We need a stereo zoom microscope head for people who solder, inspect and dissect at a bench all day. They want an upright 3D image, 8x or lower to find the part and 40x or higher to judge it, zooming continuously without refocusing and with either hand. Leave at least 90 mm free under the head for an iron. The eyepieces should slope 40 to 50 degrees. The head must suit eyes 55 to 75 mm apart, with at least 4 dioptres of correction each way for each eye, and settings must stay put.

It drops into our stands' 76 mm ring, whose clamp screw bears on an objective cover. That cover screws to the head from below, M74 x 0.75, and we'll make it as deep as you need. Our 10x eyepieces have 30 mm barrels, want the image 10 mm below their shoulder and put the eye 35 mm above it. Without cover and eyepieces, keep the head under 2 kg for the stand's arm and under 220 mm wide to fit between the lamps. People will lean on it: allow 50 N down on an eyepiece and 100 N on a zoom control. They will also twist everything hard into its end stops. Rooms can be humid and reach 40 °C, with dust and flux smoke but no splashing.

We'd make 4,000 a year and it can't cost us more than 200 euros each, glass included. We're a small instrument shop. We buy all our glass, our mills have three axes and no driven rotary table, and only two people can align optics.

## Design

**Two images that must agree**

Stereo needs two views of one point from different angles. One large front lens shared by two parallel zooms would do it. At 108 mm from the work, with beams 12 degrees apart, that lens has to cover 22.6 mm between axes plus a 16 mm beam: 39 mm of well-corrected glass, used off its centre. Two complete small microscopes, each leaning 6 degrees, need only 16 mm front lenses used on axis. At 200 euros that settles it. The price is alignment: two separate light paths must show the same picture, so I build the adjustments in.

Each beam climbs its zoom tube and enters a half-penta prism that turns it 45 degrees toward the user. Both prisms stand square to the head, not to their leaning tubes, so neither image is rotated against the other. A Porro cluster then erects the image and steps the axis 22 mm sideways.

That step also gives the eye spacing. Sliding the eyepieces apart would lengthen each path by 10 mm over the 55 to 75 mm range. With a 10x eyepiece a dioptre is 0.625 mm, so that is 16 dioptres of defocus. Swinging each prism housing about its incoming beam changes no path length. Two toothed sectors make the housings swing equally and oppositely.

**Zooming without losing focus**

Each tube has a fixed front lens (f 35), a moving negative lens (f -8) and a moving positive one (f 31). From 4.5x to 0.7x the negative lens travels 27 mm; the positive one moves within an 18 mm range on a different curve, to hold the image still. Two curves mean cams. A flat cam plate with 58 mm of slot needs 58 mm of stroke as well, 117 mm in all, and the shell is 111 mm inside. Wrapped round a sleeve, the same slot takes 288 degrees at 11.6 mm radius.

Spreading the zoom evenly by ratio would make the negative lens's slot about 50 degrees steep at the low end, where followers start to bind. I give the low end more of the turn: the last 15 degrees lift 2.5 mm over 3.0 mm of arc, about 40 degrees.

The brass sleeve turns on a brass guide tube, whose straight slot stops the lens carriers from rotating. Without a rotary table the curved slots can't be milled in one sweep. I cut them in eleven stretches, from 37 degrees down to 15 where they steepen, with a notch in the sleeve's end for each. Ball-headed followers tolerate the small changes of direction. A light spring between the carriers holds each follower against one flank, so reversing the knob doesn't shift focus.

Either hand means a knob on each side, both on one 6 mm cross shaft. A bevel pair turns an upright transfer gear behind the tubes, which drives a ring gear on each sleeve; both sleeves are therefore the same part. The ring gears are acetal. The transfer gear is nylon, because unlike plastics run better together, and its teeth are set 0.2 mm deeper to leave room for swelling in humid air.

**Hands, elbows and end stops**

I allow 1.5 N·m at a knob, about 100 N at its rim. A pin in the shaft meets a post 9 mm off axis with 167 N. With 6 mm of pin standing free that is about 650 MPa, so pin and posts are hardened dowels. The stop sits on the knobs' own shaft, so the plastic gears never see that twist.

A 50 N push at an eyepiece's shoulder tips its housing with about 4 N·m. The wave washer that gives the swing its friction presses with 27 N, which at 16.5 mm radius resists only 0.45 N·m; alone it would let the housing rock. So the pivot nut has a rim, set to 0.02 mm of play and locked, that backs up the 33 mm PTFE washer. The eyepiece can then move about 0.06 mm from that play.

Each dioptre ring runs on a four-start helix of 8 mm lead: 3.15 mm each way in 142 degrees. A radial screw meets the side of a lug at each end, so the ring can't jam like a nut.

**Making it for the money**

Body, shell, chassis, drive bracket and the two prism covers are die-cast aluminium with main walls of 2.2 to 3.2 mm, machined only at seats and holes. At 4,000 a year the dies serve the cost better than machining hollow housings from solid. Zinc weighs 2.4 times as much; with 0.2 kg to spare I could change only about 140 g of castings to it, and the body alone is more.

Tubes, cells, rings and pivots are turned, with critical fits cut in one chucking. Gears, knobs and hubs are moulded. Sectors and prism seats are blanked; prism mounts and the centre plate are laser cut. Mounts and seats turn over to serve the other side. Lenses, prisms, screws, dowels, washers and O-rings are bought.

**Aligning with two people**

1. Cement the lenses into their cells and carriers and build both zoom tubes. Set the negative lens on a collimator at lowest zoom, taking off the front cell to reach it.
2. Screw the tubes to the chassis and cement in the deflecting prisms.
3. Pin both sleeves at highest zoom with 2 mm pins, hold the shaft on its stop, fit the drive and draw the pins. The two zooms are now timed.
4. Fit pivots, sectors and centre plate to the body, then the chassis from below.
5. Fit the prism mounts, and the Porro clusters on them. Each seat shifts 0.4 mm every way under its screws until the images coincide. Focus and centre the front cells, then lock everything.
6. Fit shell, hubs, knobs, covers and eyepiece tubes.

**Check against the brief**

- Magnification: met by thin-lens sums, 7x to 45x with 10x eyepieces.
- Focus through the zoom: to be tested; I estimate 0.7 dioptre of drift once the cells are set.
- Free height: met, just under 104 mm below the front cells, which leaves 14 mm for the cover's rim.
- Slope: met, 45 degrees.
- Eye spacing: met, 54.2 to 78 mm with the dioptre rings at mid-travel. The eyepieces lean apart, so with both rings right out the minimum is 54.9 mm. That last 0.1 mm is only 0.06 mm at the swing pin, so there it isn't shown until the tolerances of pin, notch and pivot are added up. One degree less swing would leave it at 55.5 mm, a narrow miss. To win that degree, the rings' skirts are only 39.8 mm across, their ribs start 10 mm up, and the covers are drawn in by 0.3 mm below the eyepieces. At their closest the rings pass 0.4 mm apart and the covers 0.5 mm. The Porro clusters stand 1.3 mm from the covers' walls, of which their alignment can take 0.4 mm.
- Eye correction: met, 5 dioptres each way.
- Settings staying put: to be tested.
- Ring, cover and eyepieces: met, with a 75.9 mm seat, an M74 x 0.75 thread and a bore that closes from 30.04 to 30.02 mm when its sleeve is pressed in. The ring seat is only 1.3 mm long; it centres the head, and the clamped cover holds it.
- Mass: met, 1.8 kg.
- Width: met, 194 mm over the knobs.
- 100 N on a knob: at its tip, 37 mm beyond the hub's floor, the shaft sees 177 MPa, which the steel takes: cold drawn, it yields above 400 MPa. The ABS hub and knob are to be tested.
- 50 N on an eyepiece: about 120 N at the washers' edges, and up to a third more if the push lands on the eyepiece's top; to be tested.
- End stops: to be tested. At 3 N·m the 2 mm swing pin bends at about 330 MPa, little to spare in a soft dowel; a hardened one, as at the zoom stop, should replace it before release.
- Dust and smoke: to be tested. Rims and covers overlap, but nothing is gasketed at the housing joints.
- Humidity and 40 °C: to be tested on the nylon gear and on the prisms' cement.
- Cost: not costed. Small lenses, shared parts, castings and moulded gears serve it. It needs quotes for glass and castings, and shop times, not least for eleven mill settings on each of 8,000 sleeves a year.
- Two aligners: not shown. 4,000 a year is 2,000 heads each, under an hour apiece, so steps 1 to 5 must be timed.

I accept some compromises. Straight spur teeth mesh on axes 6 degrees apart, and the sectors' on axes 12 degrees apart. Knobs hold by set screws on flats. The prism mounts' screw ends drive the sectors. Cement alone holds the prisms. The shell's die shuts off at only 1.2 degrees round the shaft notches, so it will flash there, under the hubs.

design.py (build123d, millimetres) builds the pieces and their assembly, and ends with product, the parts list, where each made piece names the folder of its shop programs. Its other words: bodies: what moves as one, the first standing still; joins: how the copies of a body hold; joints: a tree, each at 0 in the pose drawn; stops: copies that meet at the end of a range; couples: gears, screws, belts and cables; followers: pushed along until they touch; springs: their two ends; order: each copy with the way it comes from, and how far; show: about six seconds of the product at work; stands: false if it is held, hung or bolted down; mounted: what a wall, door or bench holds; pushed: stays until it is moved on; part_of: the larger machine; yearly: how many are made in a year; spec: the ratings, loads, sizes and flows of such a product; lead: screwed in along its way. Part 1 of 2:

FILE: design.py
"""Greenough stereo zoom microscope head, 0.7x to 4.5x, without eyepieces and objective cover."""
from functools import cache
from math import acos, asin, atan2, cos, degrees, pi, radians, sin, sqrt, tan

from build123d import *


SIDES = (1, -1)  # right, left
STOCK, CORED = 0.5, 0.2  # on cast faces that are machined, and in moulded bores that are reamed
BREAK, RUN_OUT = 0.2, 1.1  # edges of turned pieces, and reliefs behind fine threads
PITCH = {2: 0.4, 2.5: 0.45, 3: 0.5}
CLEAR = {2: 2.4, 2.5: 2.9, 3: 3.4}
PIN_D, PIN_HOLE, PIN_SLIP = 2, 1.98, 2.02  # ISO 2338 dowels, the holes that grip them and those that they locate
STOP_D, STOP_HOLE = 2.5, 2.48  # hardened ISO 8734 dowels, pressed in
WAVE_GAP = 0.9  # every wave washer is squeezed to this height

# Light path. Heights count from the shell's underside, lengths along a zoom tube from its front rim.
LEAN, VIEW = 6, 45
FOCUS_Z, WORKING = -152, 105.5
BEND_Z, ARM = 55, 18.7  # height of the axis's bend, and from the deflecting prism to the prism cover
ZOOM_LOW, ZOOM_HIGH, ZOOM_LAW = 0.7, 4.5, -0.4  # magnification to this power follows the knob evenly
F_FRONT, F_VARIATOR, F_COMPENSATOR = 35, -8, 31  # focal lengths
FRONT_AT, FIELD_STOP, GLASS = 2.5, 10, 1.517  # front lens, image below the eyepiece's shoulder, index of the prisms
FOCUS_SET = 0.5  # the front lens's and the variator's cells screw this far each way to make the zoom hold its focus
PRISM_APERTURE, PRISM_W, PRISM_BACK = 14, 18, 8  # half-penta prism
PRISM_Z = BEND_Z + PRISM_APERTURE / 2
PORRO, PORRO_OFFSET, PORRO_ANGLE, PORRO_BEVEL = 18, 22, -115, 4  # the cluster's aperture, and its step to the eyepiece's axis
FRONT_LENS_D = 16
VARIATOR_D, COMPENSATOR_D, LENS_T, LENS_RIM, CEMENT = 7, 12, 2.5, 0.5, 0.06
IRIS_D = 3.6  # the aperture stop, just behind the variator

# Lower shell and collar
SEAM, SHELL_R, SHELL_BACK, SHELL_CORNER, SHELL_DRAFT = 34.5, 58, 56.5, 7, 1.2
SHELL_SCREWS, RECESS_D = [(0, -51), (51, 49.5), (-51, 49.5)], 7.6
SHELL_WALL, SHELL_FLOOR, RECESS_DEPTH, RECESS_SEAT, SHELL_BOSS, NOTCH_W = 2.5, 2.5, 30.5, 6.6, 9.6, 8
COLLAR_BORE, COLLAR_FLANGE, COLLAR_H = 70, 86, 6
COLLAR_FIT, COLLAR_SUNK = 76, 1  # pressed into the shell
HOLDER_SEAT = 75.9  # for a 76 mm ring holder
COVER_THREAD = (74, 0.75)  # M74 x 0.75 for the objective cover

# Upper body
BODY_R, BODY_RIM, BODY_DRAFT, BODY_EDGE, RIM_EDGE, FACE_H = 60.5, 33, 1, 4, 0.8, 29.7
BODY_BACK, BODY_CORNER, BODY_TOP, RIDGE_Y, RIDGE_R, TAIL_Z = 59, 9, 96, 20, 8, 56
BODY_WALL, ROOF_WALL, PAD_FLANK, REBATE_PLAY = 3, 3.2, 48, 0.3  # the shell's rim stands in a rebate of the body's

# Chassis
CHASSIS_Z, CHASSIS_T, CHASSIS_TAP, SHELL_TAP = 44, 3, 6, 7
CHASSIS_TOP = CHASSIS_Z + CHASSIS_T
CHASSIS_SCREWS, CHASSIS_DOWELS = [(32, -33), (-32, -33), (0, 44)], [(20, -33), (-20, -33)]
TOWER_D, TOWER_BORE, TOWER_DRAFT, SPOT_D = 30.6, 22.4, 8.5, 5
CHEEK, CHEEK_ENDS, RELIEF = 4, (-6, 2), 0.5

# Zoom tubes
CELL_D, CELL_L, END_D, END_TOP_D, END_TOP = 21, 5, 22, 23.6, 13.5
CENTRING_AT, CENTRING_ANGLE, LENS_CELL_AT = 6.8, -36, 0.3
SLEEVE_D, SLEEVE_NOSE, SLEEVE_TAPER = 26, 24, 28
CELL_THREAD, CELL_BORE, END_BORE, GUIDE_BORE, SLEEVE_BORE = (18, 0.5), 14.6, 20, 17, 21
CELL_DOVETAIL, CELL_DOVETAIL_Z, CENTRING_PLAY = (17.2, 16.2), (7.9, 6.7), 0.3  # the centring screws bear on this cone and draw the cell up to the collar
DOVETAIL, DOVETAIL_Z, COLLAR_SCREW_AT = (19.96, 19), (9.1, 10.3, 11.6), 10.4  # a screw at the back draws the collar up to the guide tube likewise
GUIDE_END, GEAR_AT, GEAR_TOP, GEAR_SEAT, GEAR_HUB, SLEEVE_TOP, KEY_L = 8.6, 77.5, 82.7, 23, 27, 83, 4.5
FLANGE_D, FLANGE_AT, FLANGE_TOP, FLANGE_GRIP, SPIGOT_L = 34, 86, 89.5, 3, 1.8
FLANGE_PCD, FLANGE_ANGLES = 29, (80, 180, 280)  # clear of the prism on both sides
PLAY = 0.04
CARRIER_BACK, CARRIER_FRONT, CARRIER_NOSE, NOSE_D, LENS_DROP = 5, 4, 1.5, 14.6, 3.5  # from the follower
VARIATOR_THREAD, VARIATOR_CELL_Z, KEY_SLOT = (10, 0.5), (-2.5, 2.25), (1, 0.5)
CARRIER_TAP, CARRIER_LEAD, FOLLOWER_TIP = 5.5, (2.1, 0.6), 5.6
ZOOM_WIRE, ZOOM_SPRING_D, ZOOM_COILS, ZOOM_FREE = 0.6, 16.2, 3.5, 27  # holds the carriers apart with 0.9 to 2 N
CAM_SLOT, GUIDE_SLOT, BALL_D, BALL_AT, BALL_TOP, DRIVER_SLOT = 3.5, 2.6, 3.44, 11.6, 12.6, (0.5, 0.7)
# The slots are milled in stretches that shorten as they steepen, indexed by notches, and the followers have ball heads
CAM_INDEXES, INDEX_NOTCH = (33, 70, 107, 144, 174, 200, 221, 242, 260, 277), (2, 1)
CAM_OVERRUN = 4  # degrees of slot beyond each stop of the drive
RIG_AT = 73  # a pin through sleeve and guide tube holds the highest zoom while the drive is meshed

# Zoom drive
MODULE, RING_TEETH, TRANSFER_TEETH, WHEEL_TEETH, PINION_TEETH = 0.8, 40, 36, 18, 24
RING_W, TRANSFER_W, SPUR_THIN, BEVEL_THIN, BEVEL_TOE = 3, 4, 0.18, 0.1, 0.68
TRANSFER_SHIFT = -0.2  # profile shift of the transfer gear's spur teeth: room for its nylon to swell
KNOB_TURN = 240
CAM_TURN = KNOB_TURN * PINION_TEETH / WHEEL_TEETH * TRANSFER_TEETH / RING_TEETH
CAM_ENDS = (-CAM_OVERRUN, *CAM_INDEXES, CAM_TURN + CAM_OVERRUN)
CAM_MIDDLES = [(start + end) / 2 for start, end in zip(CAM_ENDS, CAM_ENDS[1:])]
SHAFT_D, SHAFT_Z, SHAFT_END, SHAFT_FLAT, FLAT_L, FLAT_ANGLE = 6, 19, 87, 2.5, 8, 120
PINION_PIN_X, STOP_PIN_X, STOP_R = 12.5, 28, 9
LEG_X, LEG_T, LEG_W, LEG_Z, LEG_FACE, BRACKET_T = 35, 4.5, 16, 9, 28, 3
BRACKET_Z = CHASSIS_Z - BRACKET_T
BRACKET_SCREWS, BRACKET_DOWELS = [(17, 30), (-17, 30)], [(25, 31), (-25, 31)]
POST_D, POST_THREAD_L = 5, 6
BUSH_D, BUSH_L, WASHER_T = 12, 8, 1.6

# Knobs
HUB_D, HUB_END, KNOB_D, KNOB_X, KNOB_L, KNOB_CROWN = 27, 68.5, 29.5, 69, 25, 3
HUB_FLOOR, HUB_SCREW, HUB_EAR, KNOB_WALL = 2.5, 8.3, (14, 2.2), 2.4
FLUTES, FLUTE_FROM, FLUTE_D, FLUTE_DEPTH, KNOB_SCREW_X = 12, 10, 7, 0.9, 82
TICK_L, TICK_W, TICK_DEPTH = 4, 0.7, 0.3
TICKS, INDEX_ANGLE = (0.7, 0.8, 1, 1.5, 2, 3, 4, 4.5), 25

# Prism housings. Heights count along the pivot, from the cover's rim.
CLOSED, OPEN = -6.5, 26.5  # the swing's stops: 54 and 78 mm between the pupils, 35 mm above the eyepieces' shoulders
SWING, MID_SWING = OPEN - CLOSED, (OPEN + CLOSED) / 2
EYE_XY = (PORRO_OFFSET * cos(radians(PORRO_ANGLE)), PORRO_OFFSET * sin(radians(PORRO_ANGLE)))
COVER_LOBES = [((0, 0), 25.8), (EYE_XY, 14.5), ((8.5, -16), 30)]
COVER_H, COVER_DRAFT = 43.5, 0.8  # the lean and the draft leave a wedge open between the two covers
COVER_WALL, COVER_ROOF, COVER_LIP = 2.2, 2.5, 1.6
COVER_SCREWS = [(2, -98), (0, 90)]  # lobe and direction
MOUNT_Z, MOUNT_T, MOUNT_PCD, MOUNT_PLAY, MOUNT_TAP, SUNK = 0.8, 5, 31, 0.05, 5, 0.2
# The prism seat shifts 0.4 each way under its screws, which brings the two images together
SHIFT_T, SHIFT_HOLE, SHIFT_SCREWS = 1.5, 3.3, [(12, -12), (-4, 22), (26, 22)]
SHIFT_OUTLINE = [(-11, -11), (15, -17), (33, 8), (30, 27), (11, 31), (-11, 26)]
PIVOT_FLANGE, PIVOT_D, PIVOT_BORE, PIVOT_THREAD = 38, 24, 16, (22, 0.5)
SEAT, BACK_SEAT, SEAT_D, BACK_SEAT_D, SLIP_T = -5.5, -12.5, 39, 34.5, 0.5  # a PTFE washer lies on each seat
NUT_D, NUT_RECESS, NUT_T, NUT_PLAY = 33, 29.4, 2.9, 0.02  # the nut's rim is set to this play and locked, so the housing can't rock
SECTOR_BORE, SECTOR_PEG = PIVOT_D + 0.1, 3.1  # the ends of the mount screws stand in these holes and drive the sector
SECTOR_T, SECTOR_MODULE, SECTOR_TEETH, SECTOR_COUNT, SWING_PIN_R, NOTCH_R = 2.5, 1.25, 41, 8, 17.8, 16.2
PLATE_T, PLATE_BEND, PLATE_H, PLATE_STRIP, PLATE_WING = 1, 1, 6.4, 4.5, 27.5
PLATE_FRONT, PLATE_FOOT, PLATE_SCREW, PLATE_GAP = -33.5, -42.5, -38.5, 0.8
PLATE_BACK, PLATE_EAR = 18, 11

# Eyepiece tubes
EYEPIECE_BORE = 30.04  # for 30 mm eyepieces; it closes by 0.02 as the sleeve is pressed in
EYE_D, EYE_TOP = 34, 84
EYE_THREAD, EYE_SPIGOT, EYE_BORE, EYE_FOOT = (22, 0.75), 5, 19, 2.5
DIOPTER_TRAVEL, DIOPTER_SET = 3.15, 2
HELIX_D, LEAD, STARTS, HELIX_DEPTH, HELIX_TIP, HELIX_ANGLE, HELIX_PLAY = 37, 8, 4, 0.6, 0.85, 30, 0.2
DIOPTER_TURN = 360 * DIOPTER_TRAVEL / LEAD
BAND_AT, BAND_TOP, LUG_D, LUG_TOP, DIOPTER_SCREW_AT = 55, 61.5, 35.4, 70.4, 66.5
GUIDE_D, SLEEVE_END, CHAMBER_AT, RING_FIT, RING_SEAT = 32, 53, 64.5, 38, 74
O_RING, O_RING_AT, O_GROOVE = (31.5, 1), 59, (33.6, 1.5)  # brakes the ring and keeps dust out
SKIRT_D, SKIRT_AT, RIBS_D, RIBS_AT, RING_TOP, TOP_D = 39.8, 54, 42, 64.3, 78, 36  # the two rings just pass each other when closed
RIBS, RIB_CUTTER, RIB_DEPTH = 30, 5, 0.55


def polar(r, angle):
    return r * cos(radians(angle)), r * sin(radians(angle))


def tube(side):
    """A zoom tube's frame: z along the light, from the front rim."""
    return Pos(0, 0, FOCUS_Z) * Rot(0, side * LEAN, 0) * Pos(0, 0, WORKING)


# Both deflecting prisms stand square to the head, so both images turn about the same edge and stay level with each other.
# Each beam crosses its prism at a slant, and drifts outward in the glass.
PRISM_PATH = PRISM_APERTURE * (1 + 0.5 / cos(radians(VIEW)))
PRISM_AT = (PRISM_Z - FOCUS_Z) / cos(radians(LEAN)) - WORKING
ENTRY_X = (PRISM_Z - FOCUS_Z) * tan(radians(LEAN))
EXIT_X = ENTRY_X + PRISM_PATH * tan(asin(sin(radians(LEAN)) / GLASS))
BEND = Pos(0, 0, BEND_Z) * Rot(VIEW, 0, 0)


def eye(side):
    """A prism housing's frame: z along its pivot."""
    return BEND * Pos(side * EXIT_X, 0, PRISM_PATH - PRISM_APERTURE / 2) * Rot(0, side * LEAN, 0) * Pos(0, 0, ARM)


def radial(angle, r, z):
    """A place on a cylinder about z, with its own z pointing outward."""
    return Rot(0, 0, angle) * Pos(r, 0, z) * Rot(0, 90, 0)


def z_of(place):
    return Plane(place).z_dir


FACE = BEND * Pos(0, 0, FACE_H)  # the body's sloping face
ZOOM_SPAN = ZOOM_LOW**ZOOM_LAW - ZOOM_HIGH**ZOOM_LAW
PORRO_PATH = 3 * PORRO + PORRO_OFFSET
IMAGE_AT = PRISM_AT + ARM + EYE_TOP - FIELD_STOP - PORRO + (PRISM_PATH + PORRO_PATH) / GLASS
RING_CENTRE = (tube(1) * Pos(0, 0, GEAR_AT + RING_W / 2)).position
SHAFT_Y = sqrt((MODULE * (RING_TEETH + TRANSFER_TEETH) / 2) ** 2 - RING_CENTRE.X**2)
MESH_ANGLE = degrees(atan2(SHAFT_Y, RING_CENTRE.X))
FOLLOWER_ANGLE = 270 - MESH_ANGLE * (1 + TRANSFER_TEETH / RING_TEETH) - 16.5 * 360 / RING_TEETH  # outward from the front
SPUR_Z = RING_CENTRE.Z + 1 - TRANSFER_W / 2 - SHAFT_Z  # the transfer gear's underside, above the shaft
WHEEL_TOE = BEVEL_TOE * MODULE * PINION_TEETH / 2
POST_TOP = SPUR_Z + TRANSFER_W + 0.1
STOP_ANGLE = FLAT_ANGLE + 90
SECTOR_Z, SPRING_SEAT = SEAT + SLIP_T, BACK_SEAT - SLIP_T - WAVE_GAP


def axle(side):
    """The cross shaft's frame: z outward, x up."""
    return Plane((0, SHAFT_Y, SHAFT_Z), (0, 0, 1), (side, 0, 0)).location


def cam(side):
    """A zoom tube's frame with x toward the followers."""
    return tube(side) * Rot(0, 0, side * FOLLOWER_ANGLE - 90)


def swivel(side):
    """A pivot's frame with x toward the middle of its sector's teeth."""
    return eye(side) * Rot(0, 0, 90 + side * (90 - MID_SWING))


def prism_seat(side):
    return Pos(side * (ENTRY_X + EXIT_X) / 2, 0, PRISM_Z)


def lenses_at(turn):
    """Places of variator and compensator that hold the image still, for a turn of the cam from the highest zoom."""
    first = 1 / ((WORKING + FRONT_AT) / F_FRONT - 1)
    first_image = FRONT_AT + F_FRONT * (1 + first)
    rest = (ZOOM_HIGH**ZOOM_LAW + ZOOM_SPAN * turn / CAM_TURN) ** (1 / ZOOM_LAW) / first
    a, b, c = F_VARIATOR + F_COMPENSATOR / rest, IMAGE_AT - first_image - 2 * (F_VARIATOR + F_COMPENSATOR), F_VARIATOR + F_COMPENSATOR * rest
    second = 2 * c / (b + sqrt(b * b - 4 * a * c))
    return first_image + F_VARIATOR * (1 + 1 / second), IMAGE_AT - F_COMPENSATOR * (1 + rest / second)


def cam_stretches():
    """For each index of the sleeve: the plane that faces the cutter, and the middle line of each slot in it.
    The spring keeps the variator's follower on the lower flank of its slot, and the compensator's on the upper."""
    lifts = [LENS_DROP + way * (CAM_SLOT - BALL_D) / 2 for way in (1, -1)]
    for k, middle in enumerate(CAM_MIDDLES):
        slots = [[(lenses_at(turn)[n] + lifts[n], BALL_AT * sin(radians(turn - middle))) for turn in (CAM_ENDS[k], middle, CAM_ENDS[k + 1])] for n in (0, 1)]
        slots += [[(SLEEVE_TOP - KEY_L + CAM_SLOT / 2, 0), (SLEEVE_TOP + 1, 0)]] * (k == 0)  # notch for the ring gear's key
        yield Plane((0, 0, 0), (0, 0, 1), (*polar(1, -middle), 0)), [Edge.make_line(*s) if len(s) == 2 else Edge.make_three_point_arc(*s) for s in slots]


STROKES = [[lenses_at(CAM_TURN * k / 40)[n] + LENS_DROP for k in range(41)] for n in (0, 1)]
GUIDE_SLOT_ENDS = (lenses_at(CAM_TURN + CAM_OVERRUN)[0] + LENS_DROP - 0.3, max(STROKES[1]) + 0.5)


def steps(z, *lands):
    """A turned contour (diameter, z) from its start and each land's diameter and end; a third number is a cone's last diameter."""
    points = []
    for d, end, *last in lands:
        points += [p for p in ((d, z), (last[0] if last else d, end)) if p not in points[-1:]]
        z = end
    return points


def section(outside, inside=None):
    """The half section (radius, z) of a turned piece, with its outer corners broken."""
    inside = inside or [(0, outside[0][1]), (0, outside[-1][1])]
    corners = [Vector(d / 2, z) for d, z in outside + inside[::-1]]
    points = []
    for a, b, c in zip(corners[-1:] + corners, corners, corners[1:] + corners[:1]):
        u, v = (b - a).normalized(), (c - b).normalized()
        sharp = b.X > 0 and u.cross(v).Z > 0.9 and min((b - a).length, (c - b).length) > 2.2 * BREAK
        points += [b - u * BREAK, b + v * BREAK] if sharp else [b]
    return [(p.X, p.Y) for p in points]


def revolved(points):
    with BuildPart() as solid:
        with BuildSketch(Plane.XZ):
            Polygon(*points, align=None)
        revolve(axis=Axis.Z)
    return solid.part


def drafted(face, z, height, draft):
    return extrude(Pos(0, 0, z) * face, height, dir=(0, 0, 1), taper=draft, mode=Mode.PRIVATE)


def peg(d, height, draft):
    """A cone from z = 0, d across there, that narrows by its draft."""
    return revolved([(0, 0), (d / 2, 0), (d / 2 - abs(height) * tan(radians(draft)), height), (0, height)])


def pilot_depth(d, depth):
    return depth + 2 * PITCH[d]


def tapped(places, d, depth):
    with Locations(*places):
        add(peg(d, -depth, 0), mode=Mode.SUBTRACT)
        add(peg(d - PITCH[d], -pilot_depth(d, depth), 0), mode=Mode.SUBTRACT)


def drilled(places, d, depth):
    with Locations(*places):
        add(peg(d, -depth, 0), mode=Mode.SUBTRACT)


def from_below(points, z):
    return [Pos(x, y, z) * Rot(180, 0, 0) for x, y in points]


def flank(module, teeth, thin, shift=0):
    """Root, middle and tip of a 20 degree involute: height over the pitch circle, and half the tooth's thickness there."""
    r = module * teeth / 2
    involute = lambda radius: tan(a := acos(min(1, r * cos(radians(20)) / radius))) - a
    half = (pi * module - 2 * thin) / 4 + shift * tan(radians(20))
    return [(h, (r + h) * (half / r + involute(r) - involute(r + h))) for h in (shift - 1.25 * module, shift, shift + module)]


def spur_flank(module, teeth, thin, shift=0):
    r = module * teeth / 2
    return [(r + h, degrees(t / (r + h))) for h, t in flank(module, teeth, thin, shift)]


def bevel_flank(teeth, mate):
    """A bevel gear's flank, seen from the apex in the plane of its pitch circle."""
    r, apex, cone = MODULE * teeth / 2, MODULE * mate / 2, atan2(teeth, mate)
    return [((r + h * cos(cone)) * apex / (apex - h * sin(cone)), degrees(t / (r + h * cos(cone))))
            for h, t in flank(MODULE, teeth / cos(cone), BEVEL_THIN)]


def toothed(flank_points, angles, closing=()):
    """Teeth at these angles; the outline closes through the given points."""
    with BuildSketch(mode=Mode.PRIVATE) as outline:
        with BuildLine():
            arcs = [[polar(r, angle + way * half) for r, half in flank_points[::-way]] for angle in angles for way in (-1, 1)]
            for arc, after in zip(arcs, arcs[1:]):
                ThreePointArc(*arc)
                Line(arc[-1], after[0])
            ThreePointArc(*arcs[-1])
            Polyline(arcs[-1][-1], *closing, arcs[0][0])
        make_face()
    return outline.face()


def all_round(teeth, phase=0):
    return [360 * (k + phase) / teeth for k in range(teeth)]


def wedge(angle, half, margin, length=30):
    """The room that a radial pin, margin in radius, sweeps over half degrees to each side; a negative margin gives what stays free between two such pins."""
    apex = Vector(-margin / sin(radians(half)), 0)
    return Rot(0, 0, angle) * Face(Wire.make_polygon([apex, *[apex + polar(length, way * half) for way in (-1, 1)]]))


def d_outline(r, back, corner):
    with BuildSketch(mode=Mode.PRIVATE) as outline:
        with BuildLine():
            FilletPolyline((r, 0), (r, back), (-r, back), (-r, 0), radius=corner)
            ThreePointArc((-r, 0), (0, -r), (r, 0))
        make_face()
    return outline.face()


# Housing

def shell_side(z):
    return SHELL_R - (SEAM - z) * tan(radians(SHELL_DRAFT))


def hub_screws(side, x):
    return [axle(side) * Pos(0, y, x) for y in (HUB_SCREW, -HUB_SCREW)]


@cache
def shell_block(inset=0, floor=0, draft=SHELL_DRAFT, edge=2):
    with BuildPart() as block:
        add(drafted(d_outline(SHELL_R - inset, SHELL_BACK - inset, SHELL_CORNER - inset), SEAM, floor - SEAM, draft))
        fillet(block.edges().group_by(Axis.Z)[0], edge)
    return block.part


@cache
def shell_casting():
    with BuildPart() as room:
        add(shell_block(SHELL_WALL, SHELL_FLOOR, 1.8, 1.5))
        for x, y in SHELL_SCREWS:  # bosses that run out into the wall
            with BuildSketch(mode=Mode.PRIVATE) as boss, Locations((x * 1.1, y * 1.1)):
                RectangleRounded(SHELL_BOSS + abs(x) / 5 + 0.2, SHELL_BOSS + abs(y) / 5, SHELL_BOSS / 2)
            add(drafted(boss.face(), SEAM, -SEAM, -1.8), mode=Mode.SUBTRACT)
        with Locations(*[(side * (SHELL_R - 3), SHAFT_Y + y, SHAFT_Z + 5) for side in SIDES for y in (HUB_SCREW, -HUB_SCREW)]):
            add(peg(6, -SEAM, -2), mode=Mode.SUBTRACT)  # pads for the hubs' screws
        add(Pos(0, 0, COLLAR_H) * peg(COLLAR_FIT + 7, -COLLAR_H, -5), mode=Mode.SUBTRACT)
        fillet(room.edges(Select.LAST).sort_by(Axis.Z)[0], 1)
    with BuildPart() as shell:
        add(shell_block())
        add(room.part, mode=Mode.SUBTRACT)
        add(Pos(0, 0, COLLAR_H) * peg(COLLAR_FIT - STOCK, -COLLAR_H, 4), mode=Mode.SUBTRACT)
        with Locations(*SHELL_SCREWS):
            add(peg(RECESS_D, RECESS_DEPTH, 1.8), mode=Mode.SUBTRACT)
        with BuildSketch(Plane.YZ) as notch:  # passes the cross shaft
            with Locations((SHAFT_Y, SHAFT_Z - NOTCH_W / 2)):
                Trapezoid(NOTCH_W + 1, SEAM - SHAFT_Z + NOTCH_W / 2, 88, rotation=180, align=(Align.CENTER, Align.MAX))
            fillet(notch.vertices().group_by(Axis.Y)[0], 3)
        extrude(amount=BODY_R, both=True, mode=Mode.SUBTRACT)
    return shell.part

def make_shell():
    with BuildPart() as shell:
        add(shell_casting())
        drilled(from_below([(0, 0)], 0), COLLAR_FIT, COLLAR_H)
        drilled(from_below([(0, 0)], 0), COLLAR_FLANGE + 0.6, COLLAR_SUNK)
        drilled(from_below(SHELL_SCREWS, 0), RECESS_SEAT, RECESS_DEPTH)
        drilled(from_below(SHELL_SCREWS, RECESS_DEPTH), CLEAR[3], SEAM - RECESS_DEPTH)
        drilled([p for side in SIDES for p in hub_screws(side, SHELL_R)], 2.5, 8)
    return shell.part


COLLAR = section(steps(-COLLAR_H, (COVER_THREAD[0], -3.3), (COVER_THREAD[0] - 1.2, -2), (HOLDER_SEAT, -0.5),
                       (COLLAR_FLANGE, COLLAR_SUNK), (COLLAR_FIT + 0.08, COLLAR_H)),
                 steps(-COLLAR_H, (COLLAR_BORE, COLLAR_H)))


def make_collar():
    return revolved(COLLAR)


@cache
def body_block(inset=0, roof=0, draft=BODY_DRAFT, edge=BODY_EDGE):
    tail = Plane((0, RIDGE_Y, BODY_TOP), (1, 0, 0), (0, BODY_TOP - TAIL_Z, BODY_BACK - RIDGE_Y))
    with BuildPart() as block:
        add(drafted(d_outline(BODY_R - inset, BODY_BACK - inset, BODY_CORNER - inset), BODY_RIM, BODY_TOP - BODY_RIM - roof, draft))
        for slope in (Plane(FACE), tail):
            split(bisect_by=slope.offset(-roof), keep=Keep.BOTTOM)
        fillet(block.edges().filter_by(Axis.X).group_by(Axis.Z)[-1], RIDGE_R - roof)
        walls = block.faces().filter_by(lambda f: abs(f.normal_at().Z) < 0.1)
        tops = block.faces().filter_by(lambda f: f.normal_at().Z > 0.1)
        fillet([e for e in tops.edges() if e in walls.edges()], edge)
    return block.part


@cache
def body_casting():
    with BuildPart() as room:
        add(body_block(BODY_WALL, ROOF_WALL, 1.4, 1.5))
        for points, z in ((SHELL_SCREWS, SEAM), (CHASSIS_SCREWS + CHASSIS_DOWELS, CHASSIS_TOP - STOCK)):
            with Locations(*[(x, y, z) for x, y in points]):
                add(peg(6.2, BODY_TOP - z, -1.5), mode=Mode.SUBTRACT)
        with Locations(*[eye(side) * Pos(0, 0, BACK_SEAT - STOCK) for side in SIDES]):
            add(peg(BACK_SEAT_D - 1, 6.5, -PAD_FLANK), mode=Mode.SUBTRACT)
            add(peg(PIVOT_D - 2, 4, PAD_FLANK))
    with BuildPart() as body:
        add(body_block())
        fillet(body.edges().group_by(Axis.Z)[0], RIM_EDGE)
        with Locations(*[eye(side) * Pos(0, 0, SEAT + STOCK) for side in SIDES]):
            add(peg(SEAT_D - 1, -4, -PAD_FLANK))
        add(room.part, mode=Mode.SUBTRACT)
        add(drafted(d_outline(SHELL_R + REBATE_PLAY, SHELL_BACK + REBATE_PLAY, SHELL_CORNER + REBATE_PLAY), BODY_RIM, SEAM - BODY_RIM, 3), mode=Mode.SUBTRACT)
    return body.part


def swing_pin(side):
    return eye(side) * Pos(side * SWING_PIN_R, 0, SEAT)


def make_body():
    with BuildPart() as body:
        add(body_casting())
        drilled(from_below(CHASSIS_SCREWS + CHASSIS_DOWELS, CHASSIS_TOP - 1), 8, 1)
        drilled(from_below(CHASSIS_DOWELS, CHASSIS_TOP), PIN_HOLE, CHASSIS_TAP)
        tapped(from_below(CHASSIS_SCREWS, CHASSIS_TOP), 3, CHASSIS_TAP)
        tapped(from_below(SHELL_SCREWS, SEAM), 3, SHELL_TAP)
        for side in SIDES:
            drilled([eye(side)], SEAT_D + 1, -SEAT)
            drilled([eye(side)], PIVOT_D, -BACK_SEAT)
            drilled([eye(side) * Pos(0, 0, BACK_SEAT)], BACK_SEAT_D, 2)
            drilled([swing_pin(side)], PIN_HOLE, 9)
        drilled([FACE * Pos(0, PLATE_SCREW, 0)], 2.5, 6)
    return body.part


# Zoom tubes

def flange_screws(frame, z):
    return [frame * Pos(*polar(FLANGE_PCD / 2, angle), z) for angle in FLANGE_ANGLES]


def tower_room(side):
    return tube(side) * Pos(0, 0, FLANGE_TOP - 1) * peg(TOWER_BORE, PRISM_AT + CHEEK - FLANGE_TOP + 1, TOWER_DRAFT)


@cache
def chassis_casting():
    (x, y), (_, back) = CHASSIS_SCREWS[0], CHASSIS_SCREWS[2]
    with BuildSketch() as outline:
        Polygon((x + 7, y - 6), (x + 11, 0), (x + 7, 34), (12, back + 6), (-12, back + 6), (-x - 7, 34), (-x - 11, 0), (-x - 7, y - 6), align=None)
        fillet(outline.vertices(), 6)
    with BuildPart() as chassis:
        add(drafted(outline.face(), CHASSIS_Z, CHASSIS_T, 3))
        with Locations(*[(x, y, CHASSIS_TOP) for x, y in BRACKET_SCREWS]):
            add(peg(7, 3, 4))
        for side in SIDES:
            pad = tube(side) * Pos(0, 0, FLANGE_TOP - STOCK) * peg(FLANGE_D, 8, -TOWER_DRAFT)
            tower = tube(side) * Pos(0, 0, FLANGE_TOP) * peg(TOWER_D, PRISM_AT + CHEEK - FLANGE_TOP, TOWER_DRAFT)
            add(tower.split(Plane.XY.offset(CHASSIS_Z + 1)))
            fillet(chassis.edges(Select.LAST).filter_by_position(Axis.Z, CHASSIS_TOP - 0.1, CHASSIS_TOP + 0.1), 1)
            add(pad.split(Plane.XY.offset(CHASSIS_Z + 1), Keep.BOTTOM))
            add(tower_room(side), mode=Mode.SUBTRACT)
    return chassis.part


def make_chassis():
    with BuildPart() as chassis:
        add(chassis_casting())
        drilled(from_below(CHASSIS_SCREWS, CHASSIS_Z), CLEAR[3], CHASSIS_T)
        drilled(from_below(BRACKET_SCREWS, CHASSIS_Z), 3, 6)
        drilled(from_below(CHASSIS_DOWELS, CHASSIS_Z), PIN_SLIP, CHASSIS_T)
        drilled(from_below(BRACKET_DOWELS, CHASSIS_Z), PIN_HOLE, CHASSIS_T)
        for side in SIDES:
            drilled([tube(side) * Pos(0, 0, FLANGE_TOP)], FLANGE_D + 2, 1)
            drilled([tube(side) * Pos(0, 0, FLANGE_TOP + SPIGOT_L + RELIEF)], TOWER_BORE, SPIGOT_L + RELIEF)
            drilled(flange_screws(cam(side), PRISM_AT + CHEEK), SPOT_D, PRISM_AT + CHEEK - FLANGE_TOP - FLANGE_GRIP)
            drilled(flange_screws(cam(side), FLANGE_TOP + FLANGE_GRIP), CLEAR[2], FLANGE_GRIP)
            with BuildSketch(prism_seat(side)):  # the prism is cemented between two cheeks, against a stop behind it
                with Locations((0, PRISM_BACK)):
                    Rectangle(TOWER_D, TOWER_D, align=(Align.CENTER, Align.MAX))
                with Locations(*[(way * (PRISM_W + CEMENT + TOWER_D) / 2, sum(CHEEK_ENDS) / 2) for way in SIDES]):
                    Rectangle(TOWER_D, CHEEK_ENDS[1] - CHEEK_ENDS[0], mode=Mode.SUBTRACT)
            extrude(amount=2 * CHEEK, mode=Mode.SUBTRACT)
            with Locations(prism_seat(side)):  # its base is free where it reflects
                Box(PRISM_APERTURE - 1, TOWER_D, 2 * RELIEF, align=(Align.CENTER, Align.MAX, Align.CENTER), mode=Mode.SUBTRACT)
    return chassis.part


GUIDE_TUBE = section(steps(GUIDE_END, (DOVETAIL[0], DOVETAIL_Z[0]), (DOVETAIL[0], DOVETAIL_Z[1], DOVETAIL[1]), (DOVETAIL[1], DOVETAIL_Z[2]),
                           (DOVETAIL[0], END_TOP + BREAK), (SLEEVE_BORE - 2 * PLAY, GEAR_TOP + WAVE_GAP), (GEAR_HUB, FLANGE_AT), (FLANGE_D, FLANGE_TOP),
                           (TOWER_BORE - PLAY, FLANGE_TOP + SPIGOT_L)),
                     steps(GUIDE_END, (GUIDE_BORE, FLANGE_TOP + SPIGOT_L)))
RIG_HOLE = radial(0, SLEEVE_D / 2, RIG_AT)


def make_guide_tube():
    with BuildPart() as guide:
        add(revolved(GUIDE_TUBE))
        with BuildSketch(Plane.YZ):
            with Locations((0, sum(GUIDE_SLOT_ENDS) / 2)):
                SlotCenterToCenter(GUIDE_SLOT_ENDS[1] - GUIDE_SLOT_ENDS[0], GUIDE_SLOT, rotation=90)
        extrude(amount=SLEEVE_BORE, mode=Mode.SUBTRACT)
        drilled(flange_screws(Pos(), FLANGE_TOP), 2, FLANGE_TOP - FLANGE_AT)
        drilled([RIG_HOLE], PIN_D, SLEEVE_D / 2)
    return guide.part


CAM_SLEEVE = section(steps(END_TOP, (SLEEVE_NOSE, SLEEVE_TAPER, SLEEVE_D), (SLEEVE_D, GEAR_AT), (GEAR_SEAT + 0.09, SLEEVE_TOP)),
                     steps(END_TOP, (SLEEVE_BORE, SLEEVE_TOP)))
INDEX_NOTCHES = [Pos(*polar((GEAR_SEAT + SLEEVE_BORE) / 4, CAM_MIDDLES[0] - CAM_INDEXES[0] - middle), SLEEVE_TOP) for middle in CAM_MIDDLES]


def make_cam_sleeve():
    with BuildPart() as sleeve:
        add(revolved(CAM_SLEEVE))
        for plane, slots in cam_stretches():
            with BuildSketch(plane):
                for middle in slots:
                    SlotArc(middle, CAM_SLOT)
            extrude(amount=SLEEVE_D, mode=Mode.SUBTRACT)
        drilled(INDEX_NOTCHES, *INDEX_NOTCH)
        drilled([RIG_HOLE], PIN_D, SLEEVE_D / 2)
    return sleeve.part


def make_ring_gear():
    """Pressed on the sleeve's knurl; the key times it to the slots."""
    with BuildPart() as gear:
        extrude(Pos(0, 0, GEAR_AT) * toothed(spur_flank(MODULE, RING_TEETH, SPUR_THIN), all_round(RING_TEETH)), RING_W, dir=(0, 0, 1))
        add(Pos(0, 0, GEAR_AT + RING_W) * peg(GEAR_HUB, GEAR_TOP - GEAR_AT - RING_W, 2))
        drilled([Pos(0, 0, GEAR_TOP)], GEAR_SEAT, GEAR_TOP - GEAR_AT)
        with Locations(Rot(0, 0, -CAM_MIDDLES[0]) * Pos(SLEEVE_BORE / 2 + 0.15, 0, GEAR_TOP)):
            Box(2, CAM_SLOT - 0.15, KEY_L - CAM_SLOT / 2 - SLEEVE_TOP + GEAR_TOP, align=(Align.MIN, Align.CENTER, Align.MAX))
    return gear.part


# The cam sleeve turns on the collar's top face. The collar slides on at any angle, so its centring screws are turned to where a key reaches them.
END_COLLAR = section(steps(CELL_L, (END_D, END_TOP, END_TOP_D)), steps(CELL_L, (CELL_DOVETAIL[0] + 2 * CENTRING_PLAY, GUIDE_END), (END_BORE, END_TOP)))


def on_cone(z, diameters, heights):
    """The radius at which the rim of an M2 set screw's flat tip, at this height, meets a dovetail's cone."""
    (wide, narrow), (start, end) = diameters, heights[:2]
    return (wide - (wide - narrow) * (abs(z - start) - 0.76) / abs(end - start)) / 2


def centring_screws(r):
    return [radial(angle, r, CENTRING_AT) for angle in all_round(3)]


def collar_screw(r):
    return radial(180, r, COLLAR_SCREW_AT)


def make_end_collar():
    with BuildPart() as collar:
        add(revolved(END_COLLAR))
        drilled([*centring_screws(END_TOP_D / 2), collar_screw(END_TOP_D / 2)], 2, 4)
    return collar.part


# The front cell is centred by the collar's screws; the lens cell screws to and fro in it to focus.
LENS_CELL_Z = (LENS_CELL_AT, FRONT_AT + LENS_T / 2)
CELL_FLOOR, CELL_TOP = LENS_CELL_Z[1] + FOCUS_SET, GUIDE_END - BREAK
FRONT_CELL = section(steps(0, (CELL_D - 1.2, 0.6, CELL_D), (CELL_D, CELL_L), (CELL_DOVETAIL[1], CELL_DOVETAIL_Z[1]),
                           (CELL_DOVETAIL[1], CELL_DOVETAIL_Z[0], CELL_DOVETAIL[0]), (CELL_DOVETAIL[0], CELL_TOP)),
                     steps(0, (CELL_THREAD[0], CELL_FLOOR - RUN_OUT), (CELL_THREAD[0] + 0.2, CELL_FLOOR), (CELL_BORE, CELL_TOP)))
LENS_CELL = section(steps(LENS_CELL_Z[0], (CELL_THREAD[0], LENS_CELL_Z[1])),
                    steps(LENS_CELL_Z[0], (FRONT_LENS_D - 2 * LENS_RIM, FRONT_AT - LENS_T / 2), (FRONT_LENS_D + CEMENT, LENS_CELL_Z[1])))


def make_front_cell():
    return revolved(FRONT_CELL)


# The carriers' noses face each other and centre the spring. The compensator lies on a shoulder of its carrier, the variator in a threaded cell.
CARRIER_R, NOSE_END, CELL_THREAD_TOP = (GUIDE_BORE - PLAY) / 2, CARRIER_FRONT + CARRIER_NOSE, -1.5
LENS_CARRIER = section(steps(-NOSE_END, (NOSE_D, -CARRIER_FRONT), (2 * CARRIER_R, CARRIER_BACK)),
                       steps(-NOSE_END, (COMPENSATOR_D + CEMENT, LENS_T / 2 - LENS_DROP), (COMPENSATOR_D - 2 * LENS_RIM, CARRIER_BACK)))
CELL_CARRIER = section(steps(-CARRIER_BACK, (2 * CARRIER_R, CARRIER_FRONT), (NOSE_D, NOSE_END)),
                       steps(-CARRIER_BACK, (VARIATOR_THREAD[0], CELL_THREAD_TOP), (COMPENSATOR_D - 2 * LENS_RIM, NOSE_END)))
VARIATOR_CELL = section(steps(VARIATOR_CELL_Z[0], (VARIATOR_THREAD[0], VARIATOR_CELL_Z[1])),
                        steps(VARIATOR_CELL_Z[0], (VARIATOR_D + CEMENT, LENS_T / 2), (IRIS_D, VARIATOR_CELL_Z[1])))
ZOOM_FITTED = STROKES[1][0] - STROKES[0][0] - 2 * CARRIER_FRONT


def make_carrier(contour):
    with BuildPart() as carrier:
        add(revolved(contour))
        drilled([radial(0, CARRIER_R, 0)], 2, CARRIER_TAP)
        drilled([radial(0, CARRIER_R, 0)], *CARRIER_LEAD)
    return carrier.part


def make_threaded_cell(contour):
    """Slotted for a key from the front, which reaches the variator's cell at the lowest zoom."""
    with BuildPart() as cell:
        add(revolved(contour))
        with Locations((0, 0, min(z for r, z in contour))):
            Box(CELL_D, KEY_SLOT[0], 2 * KEY_SLOT[1], mode=Mode.SUBTRACT)
    return cell.part


def make_zoom_spring():
    return make_washer(ZOOM_SPRING_D - 2 * ZOOM_WIRE, ZOOM_SPRING_D, ZOOM_FITTED)


def make_follower():
    with BuildPart() as follower:
        with Locations((0, 0, BALL_AT)):
            Sphere(BALL_D / 2)
        split(bisect_by=Plane.XY.offset(BALL_TOP), keep=Keep.BOTTOM)
        add(Pos(0, 0, FOLLOWER_TIP) * peg(2, CARRIER_R - FOLLOWER_TIP, 0))
        add(Pos(0, 0, CARRIER_R) * peg(GUIDE_SLOT - PLAY, BALL_AT - CARRIER_R, 0))
        with Locations((0, 0, BALL_TOP)):
            Box(CAM_SLOT, DRIVER_SLOT[0], 2 * DRIVER_SLOT[1], mode=Mode.SUBTRACT)
    return follower.part


def make_lens(d, bulge):
    """A lens with a flat rim; a negative bulge is concave."""
    r, h = d / 2, LENS_T / 2
    with BuildPart() as lens:
        with BuildSketch(Plane.XZ):
            with BuildLine():
                Polyline((r - LENS_RIM, h), (r, h), (r, -h), (r - LENS_RIM, -h))
                for way in SIDES:
                    TangentArc((0, way * (h + bulge)), (r - LENS_RIM, way * h), tangent=(1, 0))
                Line((0, h + bulge), (0, -h - bulge))
            make_face()
        revolve(axis=Axis.Z)
    return lens.part


def make_deflecting_prism():
    h, slope = PRISM_APERTURE / 2, radians(VIEW)
    tip = -h - h * (1 + tan(slope / 2)) / tan(slope)
    roof = lambda y: (y, h - y * tan(slope / 2))
    with BuildPart() as prism:
        with BuildSketch(Plane.YZ):
            Polygon((tip, 0), (PRISM_BACK, 0), roof(PRISM_BACK), roof(-h), align=None)
        extrude(amount=PRISM_W / 2, both=True)
    return prism.part


# Zoom drive

def stop_posts(x):
    beside = degrees(asin(STOP_D / STOP_R))
    return [axle(1) * Pos(*polar(STOP_R, angle), x) for angle in (STOP_ANGLE + beside, STOP_ANGLE - KNOB_TURN - beside)]


@cache
def bracket_casting():
    front = SHAFT_Y - 6
    with BuildSketch() as base:
        with Locations((0, front - 0.5)):
            RectangleRounded(2 * LEG_X + 4, LEG_W + 3.5, 2, align=(Align.CENTER, Align.MIN))
        with Locations(*[((tube(side) * Pos(0, 0, FLANGE_TOP)).position.X, 0) for side in SIDES]):
            Circle(FLANGE_D / 2 + 1.3, mode=Mode.SUBTRACT)
    with BuildSketch() as leg:
        RectangleRounded(LEG_T + 1.8, LEG_W + 1.8, 2, align=(Align.MAX, Align.MIN))
    with BuildPart() as bracket:
        add(drafted(base.face(), CHASSIS_Z, -BRACKET_T, 3))
        with Locations((LEG_X + 1.2, front), (LEG_T + 0.6 - LEG_X, front)):
            add(drafted(leg.face(), BRACKET_Z, LEG_Z - BRACKET_Z, 1.7))
        with Locations((0, SHAFT_Y, SHAFT_Z + POST_TOP - STOCK)):
            add(peg(6.8, BRACKET_Z - SHAFT_Z - POST_TOP + STOCK, -3))
    return bracket.part


def make_bracket():
    with BuildPart() as bracket:
        add(bracket_casting())
        with Locations(*[(side * (LEG_X + 2), SHAFT_Y, LEG_FACE) for side in SIDES]):
            Box(4, 40, 20, align=(Align.CENTER, Align.CENTER, Align.MAX), mode=Mode.SUBTRACT)
        drilled([Pos(0, SHAFT_Y, SHAFT_Z + POST_TOP)], 8, 1)
        drilled(from_below([(0, SHAFT_Y)], SHAFT_Z + POST_TOP), 3, 10)
        drilled(from_below(BRACKET_SCREWS, BRACKET_Z), CLEAR[3], BRACKET_T)
        drilled(from_below(BRACKET_DOWELS, BRACKET_Z), PIN_SLIP, BRACKET_T)
        drilled([axle(1) * Pos(0, 0, LEG_X)], SHAFT_D, 2 * LEG_X)
        drilled(stop_posts(LEG_X), STOP_HOLE, 7)
    return bracket.part


POST_HEAD, POST_SLOT = WHEEL_TOE - 2.1, (1, 1)
GEAR_POST = section(steps(POST_HEAD, (7.5, WHEEL_TOE - 0.1), (POST_D - 2 * PLAY, POST_TOP), (2.3, POST_TOP + RUN_OUT), (3, POST_TOP + POST_THREAD_L)))


def make_gear_post():
    with BuildPart() as post:
        add(revolved(GEAR_POST))
        with Locations((0, 0, POST_HEAD)):
            Box(10, POST_SLOT[0], 2 * POST_SLOT[1], mode=Mode.SUBTRACT)
    return post.part


def bevel(teeth, mate, phase, heel):
    """Teeth that taper toward the apex at the origin, and run on straight from the pitch circle to the heel."""
    apex, points = MODULE * mate / 2, bevel_flank(teeth, mate)
    faces = [Pos(0, 0, apex * f) * toothed([(r * f, half) for r, half in points], all_round(teeth, phase)) for f in (BEVEL_TOE, 1)]
    loft(faces, ruled=True)
    extrude(faces[1], heel - apex, dir=(0, 0, 1))

def transfer_moulding():
    with BuildPart() as gear:
        bevel(WHEEL_TEETH, PINION_TEETH, 0, SPUR_Z)
        extrude(Pos(0, 0, SPUR_Z) * toothed(spur_flank(MODULE, TRANSFER_TEETH, SPUR_THIN, TRANSFER_SHIFT), all_round(TRANSFER_TEETH)), TRANSFER_W, dir=(0, 0, 1))
        add(Pos(0, 0, SPUR_Z) * revolved([(4, TRANSFER_W), (4.2, 2), (10.6, 2), (10.8, TRANSFER_W)]), mode=Mode.SUBTRACT)
        add(Pos(0, 0, WHEEL_TOE) * peg(POST_D - CORED, 12, 1), mode=Mode.SUBTRACT)
    return gear.part


def make_transfer_gear():
    with BuildPart() as gear:
        add(transfer_moulding())
        Hole(POST_D / 2)
    return gear.part


PINION_HEEL, PINION_HUB, PINION_TOP = MODULE * WHEEL_TEETH / 2 + 1, 11, PINION_PIN_X + 3


def pinion_moulding():
    with BuildPart() as pinion:
        bevel(PINION_TEETH, WHEEL_TEETH, 0.5, PINION_HEEL)
        add(Pos(0, 0, PINION_HEEL) * peg(PINION_HUB, PINION_TOP - PINION_HEEL, 1))
        add(Pos(0, 0, 4) * peg(SHAFT_D - CORED, PINION_TOP, 1), mode=Mode.SUBTRACT)
    return pinion.part


def make_pinion():
    with BuildPart() as pinion:
        add(pinion_moulding())
        Hole(SHAFT_D / 2)
        drilled([radial(0, PINION_HUB / 2, PINION_PIN_X)], PIN_D, PINION_HUB)
    return pinion.part


SHAFT = section(steps(-SHAFT_END, (SHAFT_D - PLAY, SHAFT_END)))
SHAFT_FLATS = [radial(0, SHAFT_FLAT, KNOB_SCREW_X), radial(-90, SHAFT_FLAT, -KNOB_SCREW_X)]
PINION_PIN, STOP_PIN = radial(0, SHAFT_D / 2, -PINION_PIN_X), radial(90, SHAFT_D / 2, STOP_PIN_X)


def make_shaft():
    with BuildPart() as shaft:
        add(revolved(SHAFT))
        with Locations(*SHAFT_FLATS):
            Box(FLAT_L, SHAFT_D, 1, align=(Align.CENTER, Align.CENTER, Align.MIN), mode=Mode.SUBTRACT)
        drilled([PINION_PIN], PIN_HOLE, SHAFT_D)
        drilled([STOP_PIN], STOP_HOLE, SHAFT_D)
    return shaft.part


BUSH = section(steps(-BUSH_L / 2, (BUSH_D + 0.08, BUSH_L / 2)), steps(-BUSH_L / 2, (SHAFT_D, BUSH_L / 2)))


def make_bush():
    """Knurled: two are pressed into the knobs, and two locate the shaft."""
    with BuildPart() as bush:
        add(revolved(BUSH))
        drilled([radial(0, BUSH_D / 2 + 0.1, 0)], 3, BUSH_D / 2)
    return bush.part


HUB_X = shell_side(SHAFT_Z)


def make_hub():
    with BuildSketch() as ear:  # closes the shell's notch up to the body's rim
        RectangleRounded(BODY_RIM - SHAFT_Z - 0.1, HUB_EAR[0], 1, align=(Align.MIN, Align.CENTER))
    with BuildPart() as hub:
        add(Pos(0, 0, HUB_X - 1) * peg(HUB_D, HUB_END - HUB_X + 1, 0.7))
        add(drafted(ear.face(), HUB_X - 1, HUB_EAR[1] + 1, 1))
        split(bisect_by=Plane(Pos(0, 0, HUB_X) * Rot(0, -SHELL_DRAFT, 0)))  # lies on the shell's drafted wall
        add(Pos(0, 0, HUB_END) * peg(HUB_D - 4, HUB_X + HUB_FLOOR - HUB_END, 1), mode=Mode.SUBTRACT)
        with Locations((0, 0, HUB_X)):
            Hole((SHAFT_D + 0.15) / 2)  # steadies the shaft; the hub is centred on it before its screws are tightened
            with Locations((0, HUB_SCREW), (0, -HUB_SCREW)):
                Hole(CLEAR[2.5] / 2)
        with Locations(Rot(0, 0, INDEX_ANGLE) * Pos(HUB_D / 2 - 0.15 - TICK_DEPTH, 0, HUB_END)):  # index for the scale
            Box(1, TICK_W, TICK_L, align=(Align.MIN, Align.CENTER, Align.MAX), mode=Mode.SUBTRACT)
    return hub.part


BUSH_AT = KNOB_SCREW_X - KNOB_X
KNOB_SCREW, KNOB_BORE = radial(0, KNOB_D / 2, BUSH_AT), from_below([(0, 0)], BUSH_AT - BUSH_L / 2)


def knob_moulding(ticks=()):
    r, w, mouth, floor = KNOB_D / 2, KNOB_WALL, BUSH_AT - BUSH_L / 2, BUSH_AT + BUSH_L / 2
    crown = lambda x: KNOB_L + KNOB_CROWN * (1 - x / r)
    with BuildPart() as knob:
        add(revolved([(0, crown(0)), (r - 0.9, crown(r - 0.9)), (r - 0.4, KNOB_L - 0.5), (r, TICK_L), (r - 0.07, 0), (r - w, 0), (r - w - 0.4, crown(r - w) - w),
                      (8.2, crown(8.2) - w), (8, mouth), ((BUSH_D - CORED) / 2, mouth), (BUSH_D / 2 - CORED - 0.05, floor),
                      (5.4, floor), (5.25, crown(5.25) - w), (0, crown(0) - w)]))
        with PolarLocations(r - FLUTE_DEPTH + FLUTE_D / 2, FLUTES):
            add(Pos(0, 0, FLUTE_FROM) * peg(FLUTE_D, KNOB_L, -1.5), mode=Mode.SUBTRACT)
        for power in ticks:
            with Locations(Rot(0, 0, KNOB_TURN * (power**ZOOM_LAW - ZOOM_HIGH**ZOOM_LAW) / ZOOM_SPAN + INDEX_ANGLE - FLAT_ANGLE) * Pos(r, 0, 0)):
                add(peg(TICK_W + 0.2, TICK_L - 0.2, 1.5), mode=Mode.SUBTRACT)
    return knob.part


def make_knob(ticks=()):
    with BuildPart() as knob:
        add(knob_moulding(ticks))
        drilled(KNOB_BORE, BUSH_D, BUSH_L)
        drilled([KNOB_SCREW], CLEAR[3], KNOB_D / 2 - 4)
    return knob.part


# Prism housings

def mount_screws(z, start=0):
    return [Pos(*polar(MOUNT_PCD / 2, start + angle), z) for angle in all_round(3)]


PIVOT_END = SPRING_SEAT - NUT_T
PIVOT_RELIEF = SPRING_SEAT + WAVE_GAP - 0.1
PIVOT = section(steps(PIVOT_END, (PIVOT_THREAD[0], PIVOT_RELIEF - RUN_OUT), (PIVOT_THREAD[0] - 0.8, PIVOT_RELIEF),
                      (PIVOT_D - PLAY, SECTOR_Z + SECTOR_T), (PIVOT_FLANGE, MOUNT_Z)),
                steps(PIVOT_END, (PIVOT_BORE, MOUNT_Z)))


def make_pivot():
    with BuildPart() as pivot:
        add(revolved(PIVOT))
        drilled(mount_screws(MOUNT_Z), 3, MOUNT_Z - SECTOR_Z - SECTOR_T)
    return pivot.part


NUT_TOP = SPRING_SEAT + WAVE_GAP - NUT_PLAY
PIVOT_NUT = section(steps(PIVOT_END, (NUT_D, NUT_TOP)), steps(PIVOT_END, (PIVOT_THREAD[0], SPRING_SEAT), (NUT_RECESS, NUT_TOP)))
SPANNER_HOLES = [Pos(side * 13.6, 0, PIVOT_END) * Rot(180, 0, 0) for side in SIDES]


def make_pivot_nut():
    """The wave washer lies in its recess; its rim backs the washer up."""
    with BuildPart() as nut:
        add(revolved(PIVOT_NUT))
        drilled(SPANNER_HOLES, 2, NUT_T - 1.2)
    return nut.part


@cache
def sector_outline():
    """The teeth stand a quarter pitch off the middle, so that two like sectors mesh; the notch at the back limits the swing."""
    angles = [360 / SECTOR_TEETH * (k - SECTOR_COUNT / 2 + 0.75) for k in range(SECTOR_COUNT)]
    with BuildSketch() as outline:
        add(toothed(spur_flank(SECTOR_MODULE, SECTOR_TEETH, 0), angles, [polar(17, 55), polar(17, -55)]))
        Circle(PIVOT_FLANGE / 2)
        with BuildSketch(mode=Mode.SUBTRACT):
            add(wedge(180, SWING / 2, PIN_D / 2))
            Circle(NOTCH_R, mode=Mode.SUBTRACT)
    return outline.face()


def make_sector():
    with BuildPart() as sector:
        extrude(sector_outline(), SECTOR_T, dir=(0, 0, 1))
        Hole(SECTOR_BORE / 2)
        drilled(mount_screws(SECTOR_T), SECTOR_PEG, SECTOR_T)
    return sector.part


def cover_outline(inset):
    """Three lobes, joined by tangents."""
    lobes = [(Vector(centre), r - inset) for centre, r in COVER_LOBES]
    pairs = list(zip(lobes, lobes[1:] + lobes[:1]))
    normals = [degrees(atan2((b - a).Y, (b - a).X) - acos((r - s) / (b - a).length)) for (a, r), (b, s) in pairs]
    with BuildSketch(mode=Mode.PRIVATE) as outline:
        with BuildLine():
            for ((a, r), (b, s)), before, normal in zip(pairs, normals[-1:] + normals, normals):
                CenterArc(a, r, before, (normal - before) % 360)
                Line(a + polar(r, normal), b + polar(s, normal))
        make_face()
    return outline.face()


def cover_screws(inset, side=1):
    return [Pos(side * COVER_LOBES[n][0][0], COVER_LOBES[n][0][1]) * radial(90 + side * (angle - 90), COVER_LOBES[n][1] - inset, MOUNT_Z + MOUNT_T / 2)
            for n, angle in COVER_SCREWS]


MOUNT_INSET, MOUNT_TOP, SINK_D = COVER_LIP + MOUNT_PLAY, MOUNT_Z + MOUNT_T, 6.72
MOUNT_SCREWS = mount_screws(MOUNT_TOP, 180 - MID_SWING)
MOUNT_SINKS = [p * Pos(0, 0, -MOUNT_T) * Rot(180, 0, 0) for p in MOUNT_SCREWS]
TURNED_OVER = Pos(0, 0, MOUNT_Z + MOUNT_TOP) * Rot(0, 180, 0)


def shift_screws(z, side=1):
    return [Pos(side * p.X, p.Y, z) for p in (Vector(xy).rotate(Axis.Z, PORRO_ANGLE) for xy in SHIFT_SCREWS)]


def make_mount():
    """Countersunk on both faces: turned over, it serves the left side."""
    with BuildPart() as mount:
        extrude(Pos(0, 0, MOUNT_Z) * cover_outline(MOUNT_INSET), MOUNT_T, dir=(0, 0, 1))
        Hole(PIVOT_BORE / 2)
        with Locations(*MOUNT_SCREWS, *MOUNT_SINKS):
            CounterSinkHole(CLEAR[3] / 2, SINK_D / 2 + SUNK, counter_sink_angle=90)
        tapped(cover_screws(MOUNT_INSET), 2, MOUNT_TAP)
        drilled(shift_screws(MOUNT_TOP), 2.5, MOUNT_T)
    return mount.part


def shift_outline():
    with BuildSketch(mode=Mode.PRIVATE) as outline:
        Polygon(*SHIFT_OUTLINE, align=None, rotation=PORRO_ANGLE)
        fillet(outline.vertices(), 4)
    return outline.face()


def make_prism_seat():
    """The Porro cluster is cemented on this plate, which is turned over for the left side."""
    with BuildPart() as seat:
        extrude(shift_outline(), SHIFT_T, dir=(0, 0, 1))
        Hole(PIVOT_BORE / 2)
        drilled(shift_screws(SHIFT_T), SHIFT_HOLE, SHIFT_T)
    return seat.part


def make_porro(side):
    """Two small prisms cemented to a large one: four reflections. The corner next to the cover's wall is bevelled."""
    a, far = PORRO / 2, PORRO_OFFSET + PORRO / 2
    with BuildPart() as cluster:
        for x, entry in ((-a, 0), (far - PORRO, PORRO)):
            with BuildSketch(Plane.YZ.offset(x)):
                Polygon((-a, entry), (a, 0), (a, PORRO), align=None)
            extrude(amount=PORRO)
        with BuildSketch():
            Polygon((-a, a), (far, a), (PORRO_OFFSET / 2, PORRO + PORRO_OFFSET / 2), align=None)
        extrude(amount=PORRO)
        split(bisect_by=Plane((far - PORRO_BEVEL, -a, 0), z_dir=(-1, 1, 0)))
    placed = Pos(0, 0, MOUNT_TOP + SHIFT_T) * Rot(0, 0, PORRO_ANGLE) * cluster.part
    return placed if side > 0 else mirror(placed, Plane.YZ)
